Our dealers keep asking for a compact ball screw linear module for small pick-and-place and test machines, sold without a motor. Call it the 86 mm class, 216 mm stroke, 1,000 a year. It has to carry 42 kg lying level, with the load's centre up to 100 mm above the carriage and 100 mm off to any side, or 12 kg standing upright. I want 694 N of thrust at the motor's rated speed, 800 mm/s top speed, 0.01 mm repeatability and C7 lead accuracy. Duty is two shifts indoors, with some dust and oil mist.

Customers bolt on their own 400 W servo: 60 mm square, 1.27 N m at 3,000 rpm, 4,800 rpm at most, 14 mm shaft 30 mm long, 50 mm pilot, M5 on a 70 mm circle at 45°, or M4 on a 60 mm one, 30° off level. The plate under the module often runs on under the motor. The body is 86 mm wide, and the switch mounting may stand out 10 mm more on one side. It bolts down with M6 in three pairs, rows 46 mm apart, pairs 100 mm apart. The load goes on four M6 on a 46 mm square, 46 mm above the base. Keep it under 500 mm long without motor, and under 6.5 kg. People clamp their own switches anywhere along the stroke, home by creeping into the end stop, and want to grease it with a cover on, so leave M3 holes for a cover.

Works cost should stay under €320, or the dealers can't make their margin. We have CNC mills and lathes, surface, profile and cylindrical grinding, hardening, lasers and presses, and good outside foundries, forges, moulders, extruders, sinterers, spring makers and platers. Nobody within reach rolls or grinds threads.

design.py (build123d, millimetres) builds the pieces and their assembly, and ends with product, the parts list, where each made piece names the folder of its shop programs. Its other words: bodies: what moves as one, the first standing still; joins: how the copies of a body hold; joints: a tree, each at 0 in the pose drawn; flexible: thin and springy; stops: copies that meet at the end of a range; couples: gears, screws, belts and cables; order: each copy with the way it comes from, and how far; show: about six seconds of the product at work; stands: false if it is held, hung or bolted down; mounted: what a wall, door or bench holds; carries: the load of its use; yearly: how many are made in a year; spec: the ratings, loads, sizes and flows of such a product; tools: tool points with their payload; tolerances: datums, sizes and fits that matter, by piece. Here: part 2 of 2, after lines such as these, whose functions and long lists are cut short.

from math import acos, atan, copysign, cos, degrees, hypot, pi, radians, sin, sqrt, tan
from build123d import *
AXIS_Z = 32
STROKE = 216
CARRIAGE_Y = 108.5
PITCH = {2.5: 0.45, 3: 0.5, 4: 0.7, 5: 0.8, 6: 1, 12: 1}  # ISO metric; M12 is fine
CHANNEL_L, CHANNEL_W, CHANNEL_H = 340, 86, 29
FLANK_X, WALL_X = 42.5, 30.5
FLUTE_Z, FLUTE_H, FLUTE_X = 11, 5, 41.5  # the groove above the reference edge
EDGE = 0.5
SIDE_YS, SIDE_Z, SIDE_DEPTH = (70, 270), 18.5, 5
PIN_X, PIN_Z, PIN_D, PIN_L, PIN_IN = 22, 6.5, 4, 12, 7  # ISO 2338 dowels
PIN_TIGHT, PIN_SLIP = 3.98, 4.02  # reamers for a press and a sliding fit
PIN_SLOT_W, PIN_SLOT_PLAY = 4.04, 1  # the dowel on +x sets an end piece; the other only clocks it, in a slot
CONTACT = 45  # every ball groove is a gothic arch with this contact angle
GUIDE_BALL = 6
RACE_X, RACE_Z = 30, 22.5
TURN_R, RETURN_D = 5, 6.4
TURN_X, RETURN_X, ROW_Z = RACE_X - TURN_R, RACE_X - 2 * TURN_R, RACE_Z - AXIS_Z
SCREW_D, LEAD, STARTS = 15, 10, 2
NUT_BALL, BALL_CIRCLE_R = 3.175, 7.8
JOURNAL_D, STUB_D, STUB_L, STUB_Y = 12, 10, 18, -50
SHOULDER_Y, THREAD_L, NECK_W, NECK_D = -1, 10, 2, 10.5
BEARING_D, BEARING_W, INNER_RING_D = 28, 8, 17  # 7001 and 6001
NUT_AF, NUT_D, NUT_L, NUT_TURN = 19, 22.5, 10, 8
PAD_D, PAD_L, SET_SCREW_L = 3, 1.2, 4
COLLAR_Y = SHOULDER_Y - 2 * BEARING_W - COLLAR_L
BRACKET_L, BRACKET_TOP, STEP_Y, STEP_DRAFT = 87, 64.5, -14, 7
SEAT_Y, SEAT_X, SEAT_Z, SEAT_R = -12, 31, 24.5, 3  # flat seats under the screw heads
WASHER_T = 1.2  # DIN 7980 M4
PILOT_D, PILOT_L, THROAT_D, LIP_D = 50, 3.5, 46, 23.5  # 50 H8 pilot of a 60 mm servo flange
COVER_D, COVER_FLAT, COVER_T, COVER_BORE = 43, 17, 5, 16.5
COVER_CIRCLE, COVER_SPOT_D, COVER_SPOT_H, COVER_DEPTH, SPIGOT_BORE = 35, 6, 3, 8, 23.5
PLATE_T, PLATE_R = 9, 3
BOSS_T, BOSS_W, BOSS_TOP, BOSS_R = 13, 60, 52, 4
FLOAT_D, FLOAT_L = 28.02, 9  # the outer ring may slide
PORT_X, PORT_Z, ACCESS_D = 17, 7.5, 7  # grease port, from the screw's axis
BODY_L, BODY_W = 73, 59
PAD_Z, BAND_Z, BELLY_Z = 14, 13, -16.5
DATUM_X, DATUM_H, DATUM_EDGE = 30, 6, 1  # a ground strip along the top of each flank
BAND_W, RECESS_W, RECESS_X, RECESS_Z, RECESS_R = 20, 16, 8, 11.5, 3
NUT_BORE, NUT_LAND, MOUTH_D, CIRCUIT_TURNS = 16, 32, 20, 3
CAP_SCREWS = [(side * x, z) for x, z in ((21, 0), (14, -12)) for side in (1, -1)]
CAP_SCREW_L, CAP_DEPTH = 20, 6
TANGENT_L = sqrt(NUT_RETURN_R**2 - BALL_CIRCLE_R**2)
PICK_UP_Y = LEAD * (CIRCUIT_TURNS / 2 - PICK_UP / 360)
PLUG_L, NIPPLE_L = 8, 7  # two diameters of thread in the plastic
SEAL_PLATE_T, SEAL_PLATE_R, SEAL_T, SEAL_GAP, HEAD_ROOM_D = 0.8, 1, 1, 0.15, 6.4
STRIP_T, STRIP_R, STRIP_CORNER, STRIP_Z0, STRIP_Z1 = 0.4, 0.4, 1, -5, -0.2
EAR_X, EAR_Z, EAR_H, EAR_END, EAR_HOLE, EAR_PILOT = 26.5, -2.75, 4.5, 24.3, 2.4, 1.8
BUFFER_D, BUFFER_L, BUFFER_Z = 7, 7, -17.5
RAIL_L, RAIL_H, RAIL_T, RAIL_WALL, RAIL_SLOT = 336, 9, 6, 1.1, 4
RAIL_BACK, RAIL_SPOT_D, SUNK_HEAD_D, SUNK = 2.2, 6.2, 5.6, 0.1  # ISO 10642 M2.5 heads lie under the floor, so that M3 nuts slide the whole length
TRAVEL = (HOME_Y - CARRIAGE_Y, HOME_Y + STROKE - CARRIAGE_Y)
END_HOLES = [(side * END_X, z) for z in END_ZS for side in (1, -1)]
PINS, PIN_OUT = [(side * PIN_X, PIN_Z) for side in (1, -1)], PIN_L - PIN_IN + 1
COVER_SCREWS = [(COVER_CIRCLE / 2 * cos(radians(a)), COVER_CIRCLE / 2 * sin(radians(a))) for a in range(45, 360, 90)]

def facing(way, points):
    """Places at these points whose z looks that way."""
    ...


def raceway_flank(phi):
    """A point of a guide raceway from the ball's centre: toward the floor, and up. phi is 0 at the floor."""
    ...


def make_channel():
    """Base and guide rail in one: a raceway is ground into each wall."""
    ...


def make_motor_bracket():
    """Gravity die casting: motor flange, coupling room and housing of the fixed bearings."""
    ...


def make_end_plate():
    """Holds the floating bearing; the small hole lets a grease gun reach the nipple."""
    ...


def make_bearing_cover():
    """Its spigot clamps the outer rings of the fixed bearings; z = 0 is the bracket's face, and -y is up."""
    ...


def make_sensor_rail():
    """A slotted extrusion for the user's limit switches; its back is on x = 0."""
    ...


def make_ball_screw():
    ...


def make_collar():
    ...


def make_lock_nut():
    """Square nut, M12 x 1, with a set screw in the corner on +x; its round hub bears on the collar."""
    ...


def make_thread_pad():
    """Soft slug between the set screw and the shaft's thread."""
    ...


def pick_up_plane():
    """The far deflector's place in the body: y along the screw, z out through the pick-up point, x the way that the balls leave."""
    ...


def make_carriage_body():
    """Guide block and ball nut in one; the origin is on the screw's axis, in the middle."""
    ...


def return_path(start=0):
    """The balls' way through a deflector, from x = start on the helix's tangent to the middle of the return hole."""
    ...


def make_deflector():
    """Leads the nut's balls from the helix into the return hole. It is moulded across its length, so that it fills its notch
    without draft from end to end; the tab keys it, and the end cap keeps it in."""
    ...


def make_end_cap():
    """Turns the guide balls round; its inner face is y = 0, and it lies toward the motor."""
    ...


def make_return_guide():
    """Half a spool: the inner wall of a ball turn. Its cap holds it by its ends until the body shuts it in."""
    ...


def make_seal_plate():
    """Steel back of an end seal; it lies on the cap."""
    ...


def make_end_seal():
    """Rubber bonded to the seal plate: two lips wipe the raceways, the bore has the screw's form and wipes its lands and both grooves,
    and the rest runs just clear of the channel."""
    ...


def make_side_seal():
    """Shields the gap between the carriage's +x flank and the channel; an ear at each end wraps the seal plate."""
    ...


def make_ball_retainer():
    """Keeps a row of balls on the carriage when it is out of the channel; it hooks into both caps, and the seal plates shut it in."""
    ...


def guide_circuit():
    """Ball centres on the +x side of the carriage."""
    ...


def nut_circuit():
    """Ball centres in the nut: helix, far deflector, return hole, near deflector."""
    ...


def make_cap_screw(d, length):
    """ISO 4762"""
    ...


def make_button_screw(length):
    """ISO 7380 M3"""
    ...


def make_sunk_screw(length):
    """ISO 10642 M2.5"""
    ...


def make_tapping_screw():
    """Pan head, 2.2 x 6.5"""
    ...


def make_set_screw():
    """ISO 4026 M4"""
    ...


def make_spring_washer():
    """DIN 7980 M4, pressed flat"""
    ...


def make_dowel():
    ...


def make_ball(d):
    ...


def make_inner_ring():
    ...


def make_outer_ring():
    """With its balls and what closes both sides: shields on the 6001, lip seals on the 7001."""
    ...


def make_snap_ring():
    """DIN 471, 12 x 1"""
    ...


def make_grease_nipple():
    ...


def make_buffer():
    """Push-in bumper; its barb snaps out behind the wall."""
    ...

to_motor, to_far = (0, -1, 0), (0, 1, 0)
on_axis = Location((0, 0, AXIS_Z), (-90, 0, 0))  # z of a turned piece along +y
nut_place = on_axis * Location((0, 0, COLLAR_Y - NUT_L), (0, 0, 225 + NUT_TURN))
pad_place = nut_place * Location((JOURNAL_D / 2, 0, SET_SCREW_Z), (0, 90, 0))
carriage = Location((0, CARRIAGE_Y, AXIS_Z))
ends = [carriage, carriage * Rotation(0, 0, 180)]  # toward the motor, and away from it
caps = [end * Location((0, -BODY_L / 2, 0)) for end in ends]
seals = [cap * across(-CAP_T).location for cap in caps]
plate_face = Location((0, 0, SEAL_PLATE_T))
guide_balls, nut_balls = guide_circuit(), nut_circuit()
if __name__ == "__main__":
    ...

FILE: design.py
    inner_ring, outer_ring, dowel, buffer = make_inner_ring(), make_outer_ring(), make_dowel(), make_buffer()
    end_cap, seal_plate, end_seal, side_seal = make_end_cap(), make_seal_plate(), make_end_seal(), make_side_seal()
    deflector, return_guide, retainer = make_deflector(), make_return_guide(), make_ball_retainer()
    guide_ball, nut_ball, seal_screw = make_ball(GUIDE_BALL), make_ball(NUT_BALL), make_tapping_screw()
    bracket_screw, plate_screw, cover_screw = make_cap_screw(4, 20), make_cap_screw(4, 16), make_cap_screw(3, 8)
    cap_screw, rail_screw = make_button_screw(CAP_SCREW_L), make_sunk_screw(6)
    washer = make_spring_washer()
    fixed = [on_axis * Location((0, 0, SHOULDER_Y - k * BEARING_W)) for k in (2, 1)]

    assembly = Compound(children=[
        Location((0, 0, 0)) * make_channel(),  # Channel-1
        Location((0, 0, 0)) * make_motor_bracket(),  # Motor bracket-1
        Location((0, CHANNEL_L, 0)) * make_end_plate(),  # End plate-1
        Location((-FLANK_X, CHANNEL_L / 2, SIDE_Z), (0, 0, 180)) * make_sensor_rail(),  # Sensor rail-1
        on_axis * make_bearing_cover(),  # Bearing cover-1
        *[p * bracket_screw for p in facing(to_motor, [(x, SEAT_Y - WASHER_T, z) for x, z in END_HOLES])],  # Bracket screw
        *[p * washer for p in facing(to_motor, [(x, SEAT_Y, z) for x, z in END_HOLES])],  # Spring washer
        *[p * plate_screw for p in facing(to_far, [(x, CHANNEL_L + PLATE_T, z) for x, z in END_HOLES])],  # Plate screw
        *[p * cover_screw for p in facing(to_far, [(x, COVER_T - COVER_SPOT_H, AXIS_Z + z) for x, z in COVER_SCREWS])],  # Cover screw, thread lock
        *[p * rail_screw for p in facing((-1, 0, 0), [(SUNK - FLANK_X - RAIL_BACK, y, SIDE_Z) for y in SIDE_YS])],  # Rail screw, thread lock
        *[p * dowel for p in facing(to_far, [(x, y, z) for y in (PIN_IN - PIN_L, CHANNEL_L - PIN_IN) for x, z in PINS])],  # Dowel
        *[p * outer_ring for p in fixed],  # Fixed bearing outer ring
        *[p * inner_ring for p in fixed],  # Fixed bearing inner ring
        on_axis * Location((0, 0, CHANNEL_L)) * outer_ring,  # Floating bearing outer ring-1
        on_axis * Location((0, 0, CHANNEL_L)) * inner_ring,  # Floating bearing inner ring-1
        on_axis * Rotation(0, 0, (270 - 360 * CARRIAGE_Y / LEAD) % 360) * make_ball_screw(),  # Ball screw-1
        on_axis * Location((0, 0, COLLAR_Y)) * make_collar(),  # Collar-1
        nut_place * make_lock_nut(),  # Lock nut-1
        pad_place * make_thread_pad(),  # Thread pad-1
        pad_place * Location((0, 0, PAD_L + SET_SCREW_L)) * make_set_screw(),  # Set screw, thread lock-1
        on_axis * Location((0, 0, CHANNEL_L + BEARING_W)) * make_snap_ring(),  # Snap ring-1
        carriage * make_carriage_body(),  # Carriage body-1
        *[end * pick_up_plane().location * deflector for end in ends],  # Deflector
        *[carriage * Location(centre) * nut_ball for centre in nut_balls],  # Nut ball
        *[end * Location(centre) * guide_ball for end in ends for centre in guide_balls],  # Guide ball
        *[cap * Location((side * TURN_X, 0, ROW_Z), (0, 0, 180)) * return_guide for cap in caps for side in (1, -1)],  # Return guide
        *[cap * end_cap for cap in caps],  # End cap
        *[end * Location((0, 0, ROW_Z)) * retainer for end in ends],  # Ball retainer
        *[seal * seal_plate for seal in seals],  # Seal plate
        *[seal * end_seal for seal in seals],  # End seal
        *[seal * plate_face * Location(at) * cap_screw for seal in seals for at in CAP_SCREWS],  # End cap screw, thread lock
        *[end * side_seal for end in ends],  # Side seal
        *[seal * plate_face * Location((side * EAR_X, EAR_Z, STRIP_T)) * seal_screw for seal in seals for side in (1, -1)],  # Side seal screw
        seals[0] * plate_face * Location((PORT_X, PORT_Z)) * make_button_screw(PLUG_L),  # Port plug-1
        seals[1] * plate_face * Location((PORT_X, PORT_Z)) * make_grease_nipple(),  # Grease nipple-1
        on_axis * Location((0, -BUFFER_Z, COVER_T)) * buffer,  # Buffer-1
        seals[1] * plate_face * Location((0, BUFFER_Z, SEAL_T)) * buffer,  # Buffer-2
    ])


def copies(name, count):
    return [f"{name}-{k + 1}" for k in range(count)]


def put(names, way, travel, **more):
    return {"put": [names] if isinstance(names, str) else names, "from": list(way), "travel": travel, **more}


def thread(male, d, start, end):
    return {"male": male, "d": d, "pitch": PITCH[d], "from": list(start), "to": list(end)}


def fed(name, centre, marks):
    """The step that feeds a ball to its place in a closed circuit; the marks run from the middle of the return hole out into the open."""
    detour = lambda k: (centre - marks[k - 1]).length + (centre - marks[k]).length - (marks[k] - marks[k - 1]).length
    stops = [centre, *marks[min(range(1, len(marks)), key=detour):]]
    return {"put": [name], "path": [list(b - a) for a, b in zip(stops, stops[1:]) if (b - a).length > 0.01]}


def deepest_first(steps):
    return sorted(steps, key=lambda step: -sum(hypot(*move) for move in step["path"]))


def nut_loading():
    """From the bore, the balls are pushed through both deflectors into the return hole; the rest fill the groove ahead of a loading arbor."""
    bend = return_path().edges().filter_by(GeomType.CIRCLE)[0]
    way = [Vector(TANGENT_L, 0, BALL_CIRCLE_R), *sorted((bend @ (k / 6) for k in range(7)), key=lambda p: -p.X),
           Vector(0, PICK_UP_Y, BALL_CIRCLE_R), Vector(0, PICK_UP_Y, 0), Vector(0, BODY_L, 0)]
    far = [pick_up_plane().from_local_coords(p) for p in way]
    near = [p.rotate(Axis.Z, 180) for p in far]
    balls = list(zip(copies("Nut ball", len(NUT_BALLS)), NUT_BALLS))
    in_groove = lambda c: hypot(c.X, c.Z) < BALL_CIRCLE_R + 0.01
    return [*deepest_first(fed(name, c, far if c.Y > 0 else near) for name, c in balls if not in_groove(c)),
            *({"put": [name], "path": [[-c.X, 0, -c.Z], [0, BODY_L, 0]]} for name, c in balls if in_groove(c))]


def guide_loading(side):
    """With both caps on and this flank up, the balls are pushed from the open raceway round the turns; the last ones fill it, and the wire goes over them."""
    turn = [Vector(TURN_X, BODY_L / 2, ROW_Z) + Vector(-TURN_R, 0).rotate(Axis.Z, -180 * k / 8) for k in range(9)]
    way = [Vector(RETURN_X, 0, ROW_Z), *turn, turn[-1] + Vector(10, 0)]
    names = copies("Guide ball", 2 * len(GUIDE_BALLS))[(side < 0) * len(GUIDE_BALLS):]
    balls = [(name, Vector(side * c.X, side * c.Y, c.Z)) for name, c in zip(names, GUIDE_BALLS)]
    in_race = lambda c: abs(c.X) > RACE_X - 0.001
    return [*deepest_first(fed(name, c, [Vector(side * p.X, copysign(p.Y, c.Y), p.Z) for p in way]) for name, c in balls if not in_race(c)),
            *(put(name, (side, 0, 0), 10) for name, c in balls if in_race(c)),
            put(f"Ball retainer-{1 + (side < 0)}", (side, 0, 0), 10)]  # its hooks are sprung over the caps


def raceway_limits(z, y, way):
    """A piece's two raceways, at a line of contact; one wheel forms both flanks of each. way is 1 where they open toward the middle."""
    contact = raceway_flank(CONTACT)
    return [{"at": [side * (RACE_X + way * contact.X), y, z + contact.Y], "position": 0.01, "ra": 0.2} for side in (1, -1)]


def dowel_limits(y):
    """The round hole and the slot of an end piece, to its bearing's bore."""
    return [{"at": [PIN_X + PIN_SLIP / 2, y, PIN_Z], "size": "H6", "position": 0.02},
            *({"at": [-PIN_X, y, PIN_Z + up * PIN_SLOT_W / 2], "place": 0.015} for up in (1, -1))]


GUIDE_BALLS, NUT_BALLS = guide_circuit(), nut_circuit()
NEAR, FAR = (0, -1, 0), (0, 1, 0)
TURNS = [mm * 360 / LEAD for mm in TRAVEL]
BLACK_STEEL, BLACK_PLASTIC = "blackened steel", "black plastic"
COVER_SCREW, CAP_SCREW, SET_SCREW, RAIL_SCREW = (f"{name} screw, thread lock" for name in ("Cover", "End cap", "Set", "Rail"))
FIXED_BEARING = "angular contact ball bearing 7001 2RS, 12 x 28 x 8, sealed both sides and greased for life, matched DF pair"

product = {
    "name": "Ball screw linear module, 86 mm wide, 216 mm stroke",
    "yearly": 1000,
    "pieces": {
        "Channel": {"folder": "channel", "material": "steel C45", "finish": BLACK_STEEL},
        "Motor bracket": {"folder": "motor_bracket", "material": "aluminium A356", "finish": "black paint"},
        "End plate": {"folder": "end_plate", "material": "aluminium 6061-T6", "finish": "aluminium"},
        "Sensor rail": {"folder": "sensor_rail", "material": "aluminium 6063-T6", "finish": "black anodised"},
        "Bearing cover": {"folder": "bearing_cover", "material": "free-cutting steel 11SMnPb30", "finish": BLACK_STEEL},
        "Ball screw": {"folder": "ball_screw", "material": "hardened shaft steel", "finish": "polished steel",
                       "threads": [thread(True, 12, (0, 0, STUB_Y + STUB_L), (0, 0, STUB_Y + STUB_L + THREAD_L))]},
        "Collar": {"folder": "collar", "material": "steel C45", "finish": BLACK_STEEL},
        "Lock nut": {"folder": "lock_nut", "material": "steel C45", "finish": BLACK_STEEL, "threads": [thread(False, 12, (0, 0, 0), (0, 0, NUT_L))]},
        "Thread pad": {"folder": "thread_pad", "material": "brass C360", "finish": "brass"},
        "Carriage body": {"folder": "carriage_body", "material": "case-hardening steel 16MnCr5", "finish": BLACK_STEEL},
        "Deflector": {"folder": "deflector", "material": "acetal (POM)", "finish": BLACK_PLASTIC},
        "Return guide": {"folder": "return_guide", "material": "acetal (POM)", "finish": BLACK_PLASTIC},
        "End cap": {"folder": "end_cap", "material": "acetal (POM)", "finish": BLACK_PLASTIC},
        "Ball retainer": {"folder": "ball_retainer", "material": "spring steel", "finish": BLACK_STEEL, "flexible": True},
        "Seal plate": {"folder": "seal_plate", "material": "steel DC01", "finish": BLACK_STEEL},
        "End seal": {"folder": "end_seal", "material": "rubber NBR", "finish": "black rubber"},
        "Side seal": {"folder": "side_seal", "material": "steel DC01", "finish": BLACK_STEEL},
        "Guide ball": {"bought": f"BALL {GUIDE_BALL}"},
        "Nut ball": {"bought": f"BALL {NUT_BALL}"},
        "Fixed bearing outer ring": {"bought": FIXED_BEARING, "material": "bearing steel 100Cr6", "finish": "steel", "grams": 16},
        "Fixed bearing inner ring": {"bought": FIXED_BEARING, "material": "bearing steel 100Cr6", "finish": "steel", "grams": 7},
        "Floating bearing outer ring": {"bought": "BEARING 6001", "finish": "brass"},
        "Floating bearing inner ring": {"bought": "BEARING 6001"},
        "Snap ring": {"bought": "DIN 471 circlip 12 x 1", "material": "spring steel", "finish": BLACK_STEEL, "grams": 0.5, "flexible": True},
        "Bracket screw": {"bought": "ISO4762 M4x20", "finish": BLACK_STEEL},
        "Spring washer": {"bought": "DIN 7980 spring lock washer M4", "material": "spring steel", "finish": BLACK_STEEL, "grams": 0.2},
        "Plate screw": {"bought": "ISO4762 M4x16", "finish": BLACK_STEEL},
        COVER_SCREW: {"bought": "ISO4762 M3x8", "finish": BLACK_STEEL},
        CAP_SCREW: {"bought": f"ISO7380 M3x{CAP_SCREW_L}", "finish": BLACK_STEEL},
        "Port plug": {"bought": f"ISO7380 M3x{PLUG_L}", "finish": BLACK_STEEL},
        RAIL_SCREW: {"bought": "ISO10642 M2.5x6", "finish": BLACK_STEEL},
        "Side seal screw": {"bought": "TAPPING 2.2x6.5", "finish": "zinc steel"},
        SET_SCREW: {"bought": f"ISO4026 M4x{SET_SCREW_L}", "finish": BLACK_STEEL},
        "Dowel": {"bought": f"ISO2338 {PIN_D}x{PIN_L}"},
        "Grease nipple": {"bought": f"grease nipple M3 x {NIPPLE_L}, straight", "material": "brass C360", "finish": "brass", "grams": 1.2,
                          "threads": [thread(True, 3, (0, 0, 0), (0, 0, -NIPPLE_L))]},
        "Buffer": {"bought": "polyurethane push-in bumper 7 x 7, barbed stem", "material": "TPU", "finish": "black rubber", "grams": 0.4},
    },
    "bodies": {
        "frame": ["Channel-1"],
        "screw": ["Ball screw-1", "Collar-1", "Lock nut-1", "Thread pad-1", f"{SET_SCREW}-1", "Snap ring-1",
                  *copies("Fixed bearing inner ring", 2), "Floating bearing inner ring-1"],
        "carriage": ["Carriage body-1", "Port plug-1", "Grease nipple-1", "Buffer-2", *copies(CAP_SCREW, 8),
                     *copies("Return guide", 4), *copies("Side seal screw", 4),
                     *copies("Nut ball", len(NUT_BALLS)), *copies("Guide ball", 2 * len(GUIDE_BALLS)),  # they circulate as it moves
                     *(c for name in ("Deflector", "End cap", "Ball retainer", "Seal plate", "End seal", "Side seal") for c in copies(name, 2))],
    },
    "joins": [
        *([dowel, "Channel-1", "press"] for dowel in copies("Dowel", 4)),
        *([f"End seal-{k}", f"Seal plate-{k}", "overmould"] for k in (1, 2)),
        ["Snap ring-1", "Ball screw-1", "snap"],
        ["Buffer-1", "Bearing cover-1", "snap"],
        ["Buffer-2", "Seal plate-2", "snap"],
    ],
    "joints": [
        {"name": "screw", "type": "hinge", "on": "frame", "moves": "screw", "at": [0, SHOULDER_Y - BEARING_W, AXIS_Z], "axis": NEAR, "range": TURNS},
        {"name": "carriage", "type": "slide", "on": "frame", "moves": "carriage", "at": [0, CARRIAGE_Y, RACE_Z], "axis": FAR, "range": TRAVEL},
    ],
    "couples": [{"follows": "carriage", "drive": "screw", "ratio": LEAD / 360, "between": ["Nut ball-22", "Ball screw-1"], "starts": STARTS}],
    "stops": [{"joint": "carriage", "at": TRAVEL[0], "between": ["End seal-1", "Buffer-1"]},
              {"joint": "carriage", "at": TRAVEL[1], "between": ["Buffer-2", "End plate-1"]}],
    "tools": [{"on": "Carriage body-1", "at": [0, CARRIAGE_Y, AXIS_Z + PAD_Z], "payload_kg": 42}],
    "carries": [{"on": ["Carriage body-1"], "newtons": 412}],
    # Bearing bores and nut are placed from the dowels and raceways; the balls are picked to take up what the raceways leave.
    "tolerances": {
        "Channel": {"general": "ISO 2768-mK", "datums": [[WALL_X, CHANNEL_L / 2, 0], [CHANNEL_W / 2, CHANNEL_L / 2, FLUTE_Z / 2], [0, 0, PIN_Z]], "features": [
            *raceway_limits(RACE_Z, CHANNEL_L / 2, 1),
            *({"at": [x + PIN_TIGHT / 2, y, z], "size": "H8", "position": 0.02} for y in (PIN_IN / 2, CHANNEL_L - PIN_IN / 2) for x, z in PINS)]},
        "Motor bracket": {"general": "ISO 2768-mK", "datums": [[0, 0, PIN_Z], [0, -BEARING_W, AXIS_Z], [PIN_X, -2, PIN_Z]], "features": [
            {"at": [BEARING_D / 2, -BEARING_W, AXIS_Z], "size": "H7", "ra": 0.8}, *dowel_limits(-PIN_OUT / 2),
            {"at": [PILOT_D / 2, PILOT_L / 2 - BRACKET_L, AXIS_Z], "size": "H8", "position": 0.05, "ra": 1.6}]},
        "End plate": {"general": "ISO 2768-mK", "datums": [[0, 0, PIN_Z], [0, FLOAT_L / 2, AXIS_Z], [PIN_X, 2, PIN_Z]], "features": [
            {"at": [FLOAT_D / 2, FLOAT_L / 2, AXIS_Z], "size": "H7", "ra": 0.8}, *dowel_limits(PIN_OUT / 2)]},
        "Ball screw": {"general": "ISO 2768-mK", "features": [
            {"at": [JOURNAL_D / 2, 0, SHOULDER_Y - BEARING_W], "size": "h5", "ra": 0.4},
            {"at": [JOURNAL_D / 2, 0, CHANNEL_L + BEARING_W / 2], "size": "js5", "position": 0.02, "ra": 0.4},
            {"at": [STUB_D / 2, 0, STUB_Y + STUB_L / 2], "size": "h7", "position": 0.02, "ra": 0.8}]},
        "Carriage body": {"general": "ISO 2768-mK", "datums": [[BAND_W, BAND_W, PAD_Z], [DATUM_X, BAND_W, PAD_Z - DATUM_H / 2], [BAND_W, BODY_L / 2, RECESS_Z]], "features": [
            *raceway_limits(ROW_Z, 0, -1), {"at": [0, LEAD / 2, NUT_BORE / 2], "position": 0.02}]},
    },
    "stands": False,
    "mounted": ["Channel-1"],
    "order": [
        {"group": "near seal", "steps": [{"put": ["Seal plate-1"]}, put("End seal-1", NEAR, 5)]},
        {"group": "far seal", "steps": [{"put": ["Seal plate-2"]}, put("End seal-2", FAR, 5), put("Buffer-2", FAR, 10)]},
        {"group": "near cap", "steps": [{"put": ["End cap-1"]}, put(["Return guide-1", "Return guide-2"], FAR, 10)]},
        {"group": "far cap", "steps": [{"put": ["End cap-2"]}, put(["Return guide-3", "Return guide-4"], NEAR, 10)]},
        {"group": "slide", "steps": [
            {"put": ["Carriage body-1"]}, put("Deflector-1", FAR, 30), put("Deflector-2", NEAR, 30), *nut_loading(),
            put("@near cap", NEAR, 20), put("@far cap", FAR, 20), *guide_loading(1), *guide_loading(-1),
            put("@near seal", NEAR, 10), put("@far seal", FAR, 10),
            put(copies(CAP_SCREW, 8)[:4], NEAR, 25), put(copies(CAP_SCREW, 8)[4:], FAR, 25),
            put("Side seal-1", (1, 0, 0), 10), put("Side seal-2", (-1, 0, 0), 10),
            put(["Side seal screw-1", "Side seal screw-2", "Port plug-1"], NEAR, 10),
            put(["Side seal screw-3", "Side seal screw-4", "Grease nipple-1"], FAR, 10),
            put("Ball screw-1", FAR, 220, lead=LEAD, at=[0, 0, AXIS_Z])]},  # it pushes out the loading arbor, a tool that is not drawn
        {"group": "motor end", "steps": [
            {"put": ["Motor bracket-1"]},
            put(["Fixed bearing outer ring-1", "Fixed bearing inner ring-1"], FAR, 20),
            put(["Fixed bearing outer ring-2", "Fixed bearing inner ring-2"], FAR, 12),
            put("Bearing cover-1", FAR, 10), put([*copies(COVER_SCREW, 4), "Buffer-1"], FAR, 15)]},
        {"put": ["Channel-1"]},
        put(["Dowel-1", "Dowel-2"], NEAR, 15), put(["Dowel-3", "Dowel-4"], FAR, 15),
        put("@slide", NEAR, 360),
        put("@motor end", NEAR, 70), put(copies("Spring washer", 4), NEAR, 5), put(copies("Bracket screw", 4), NEAR, 22),
        put("Collar-1", NEAR, 80), put("Lock nut-1", NEAR, 70),
        *(put(name, (-cos(radians(45 + NUT_TURN)), 0, sin(radians(45 + NUT_TURN))), 45) for name in ("Thread pad-1", f"{SET_SCREW}-1")),
        put(["Floating bearing outer ring-1", "Floating bearing inner ring-1"], FAR, 15), put("Snap ring-1", FAR, 8),
        put("End plate-1", FAR, 20), put(copies("Plate screw", 4), FAR, 20),
        put("Sensor rail-1", (-1, 0, 0), 10), put(copies(RAIL_SCREW, 2), (-1, 0, 0), 12),
    ],
    "show": [{"move": {"screw": TURNS[1]}, "seconds": 2.2}, {"move": {"screw": TURNS[0]}, "seconds": 2.8}, {"move": {"screw": 0}, "seconds": 1}],
    "spec": {"size": [CHANNEL_W + RAIL_T - EDGE, BRACKET_L + CHANNEL_L + BOSS_T, BRACKET_TOP], "grams": 5700,
             "mates": [["Motor bracket-1", "PCD 70"], ["Motor bracket-1", "PCD 60"], ["Carriage body-1", "holes 46"]],
             "rpm": 4800,
             "work": [{"drive": "screw", "by": "motor", "out": "carriage", "travel": STROKE, "newtons": 694, "rated": 1270}],
             "loads": [{"on": "Carriage body-1", "newtons": 694, "way": FAR}]},
}
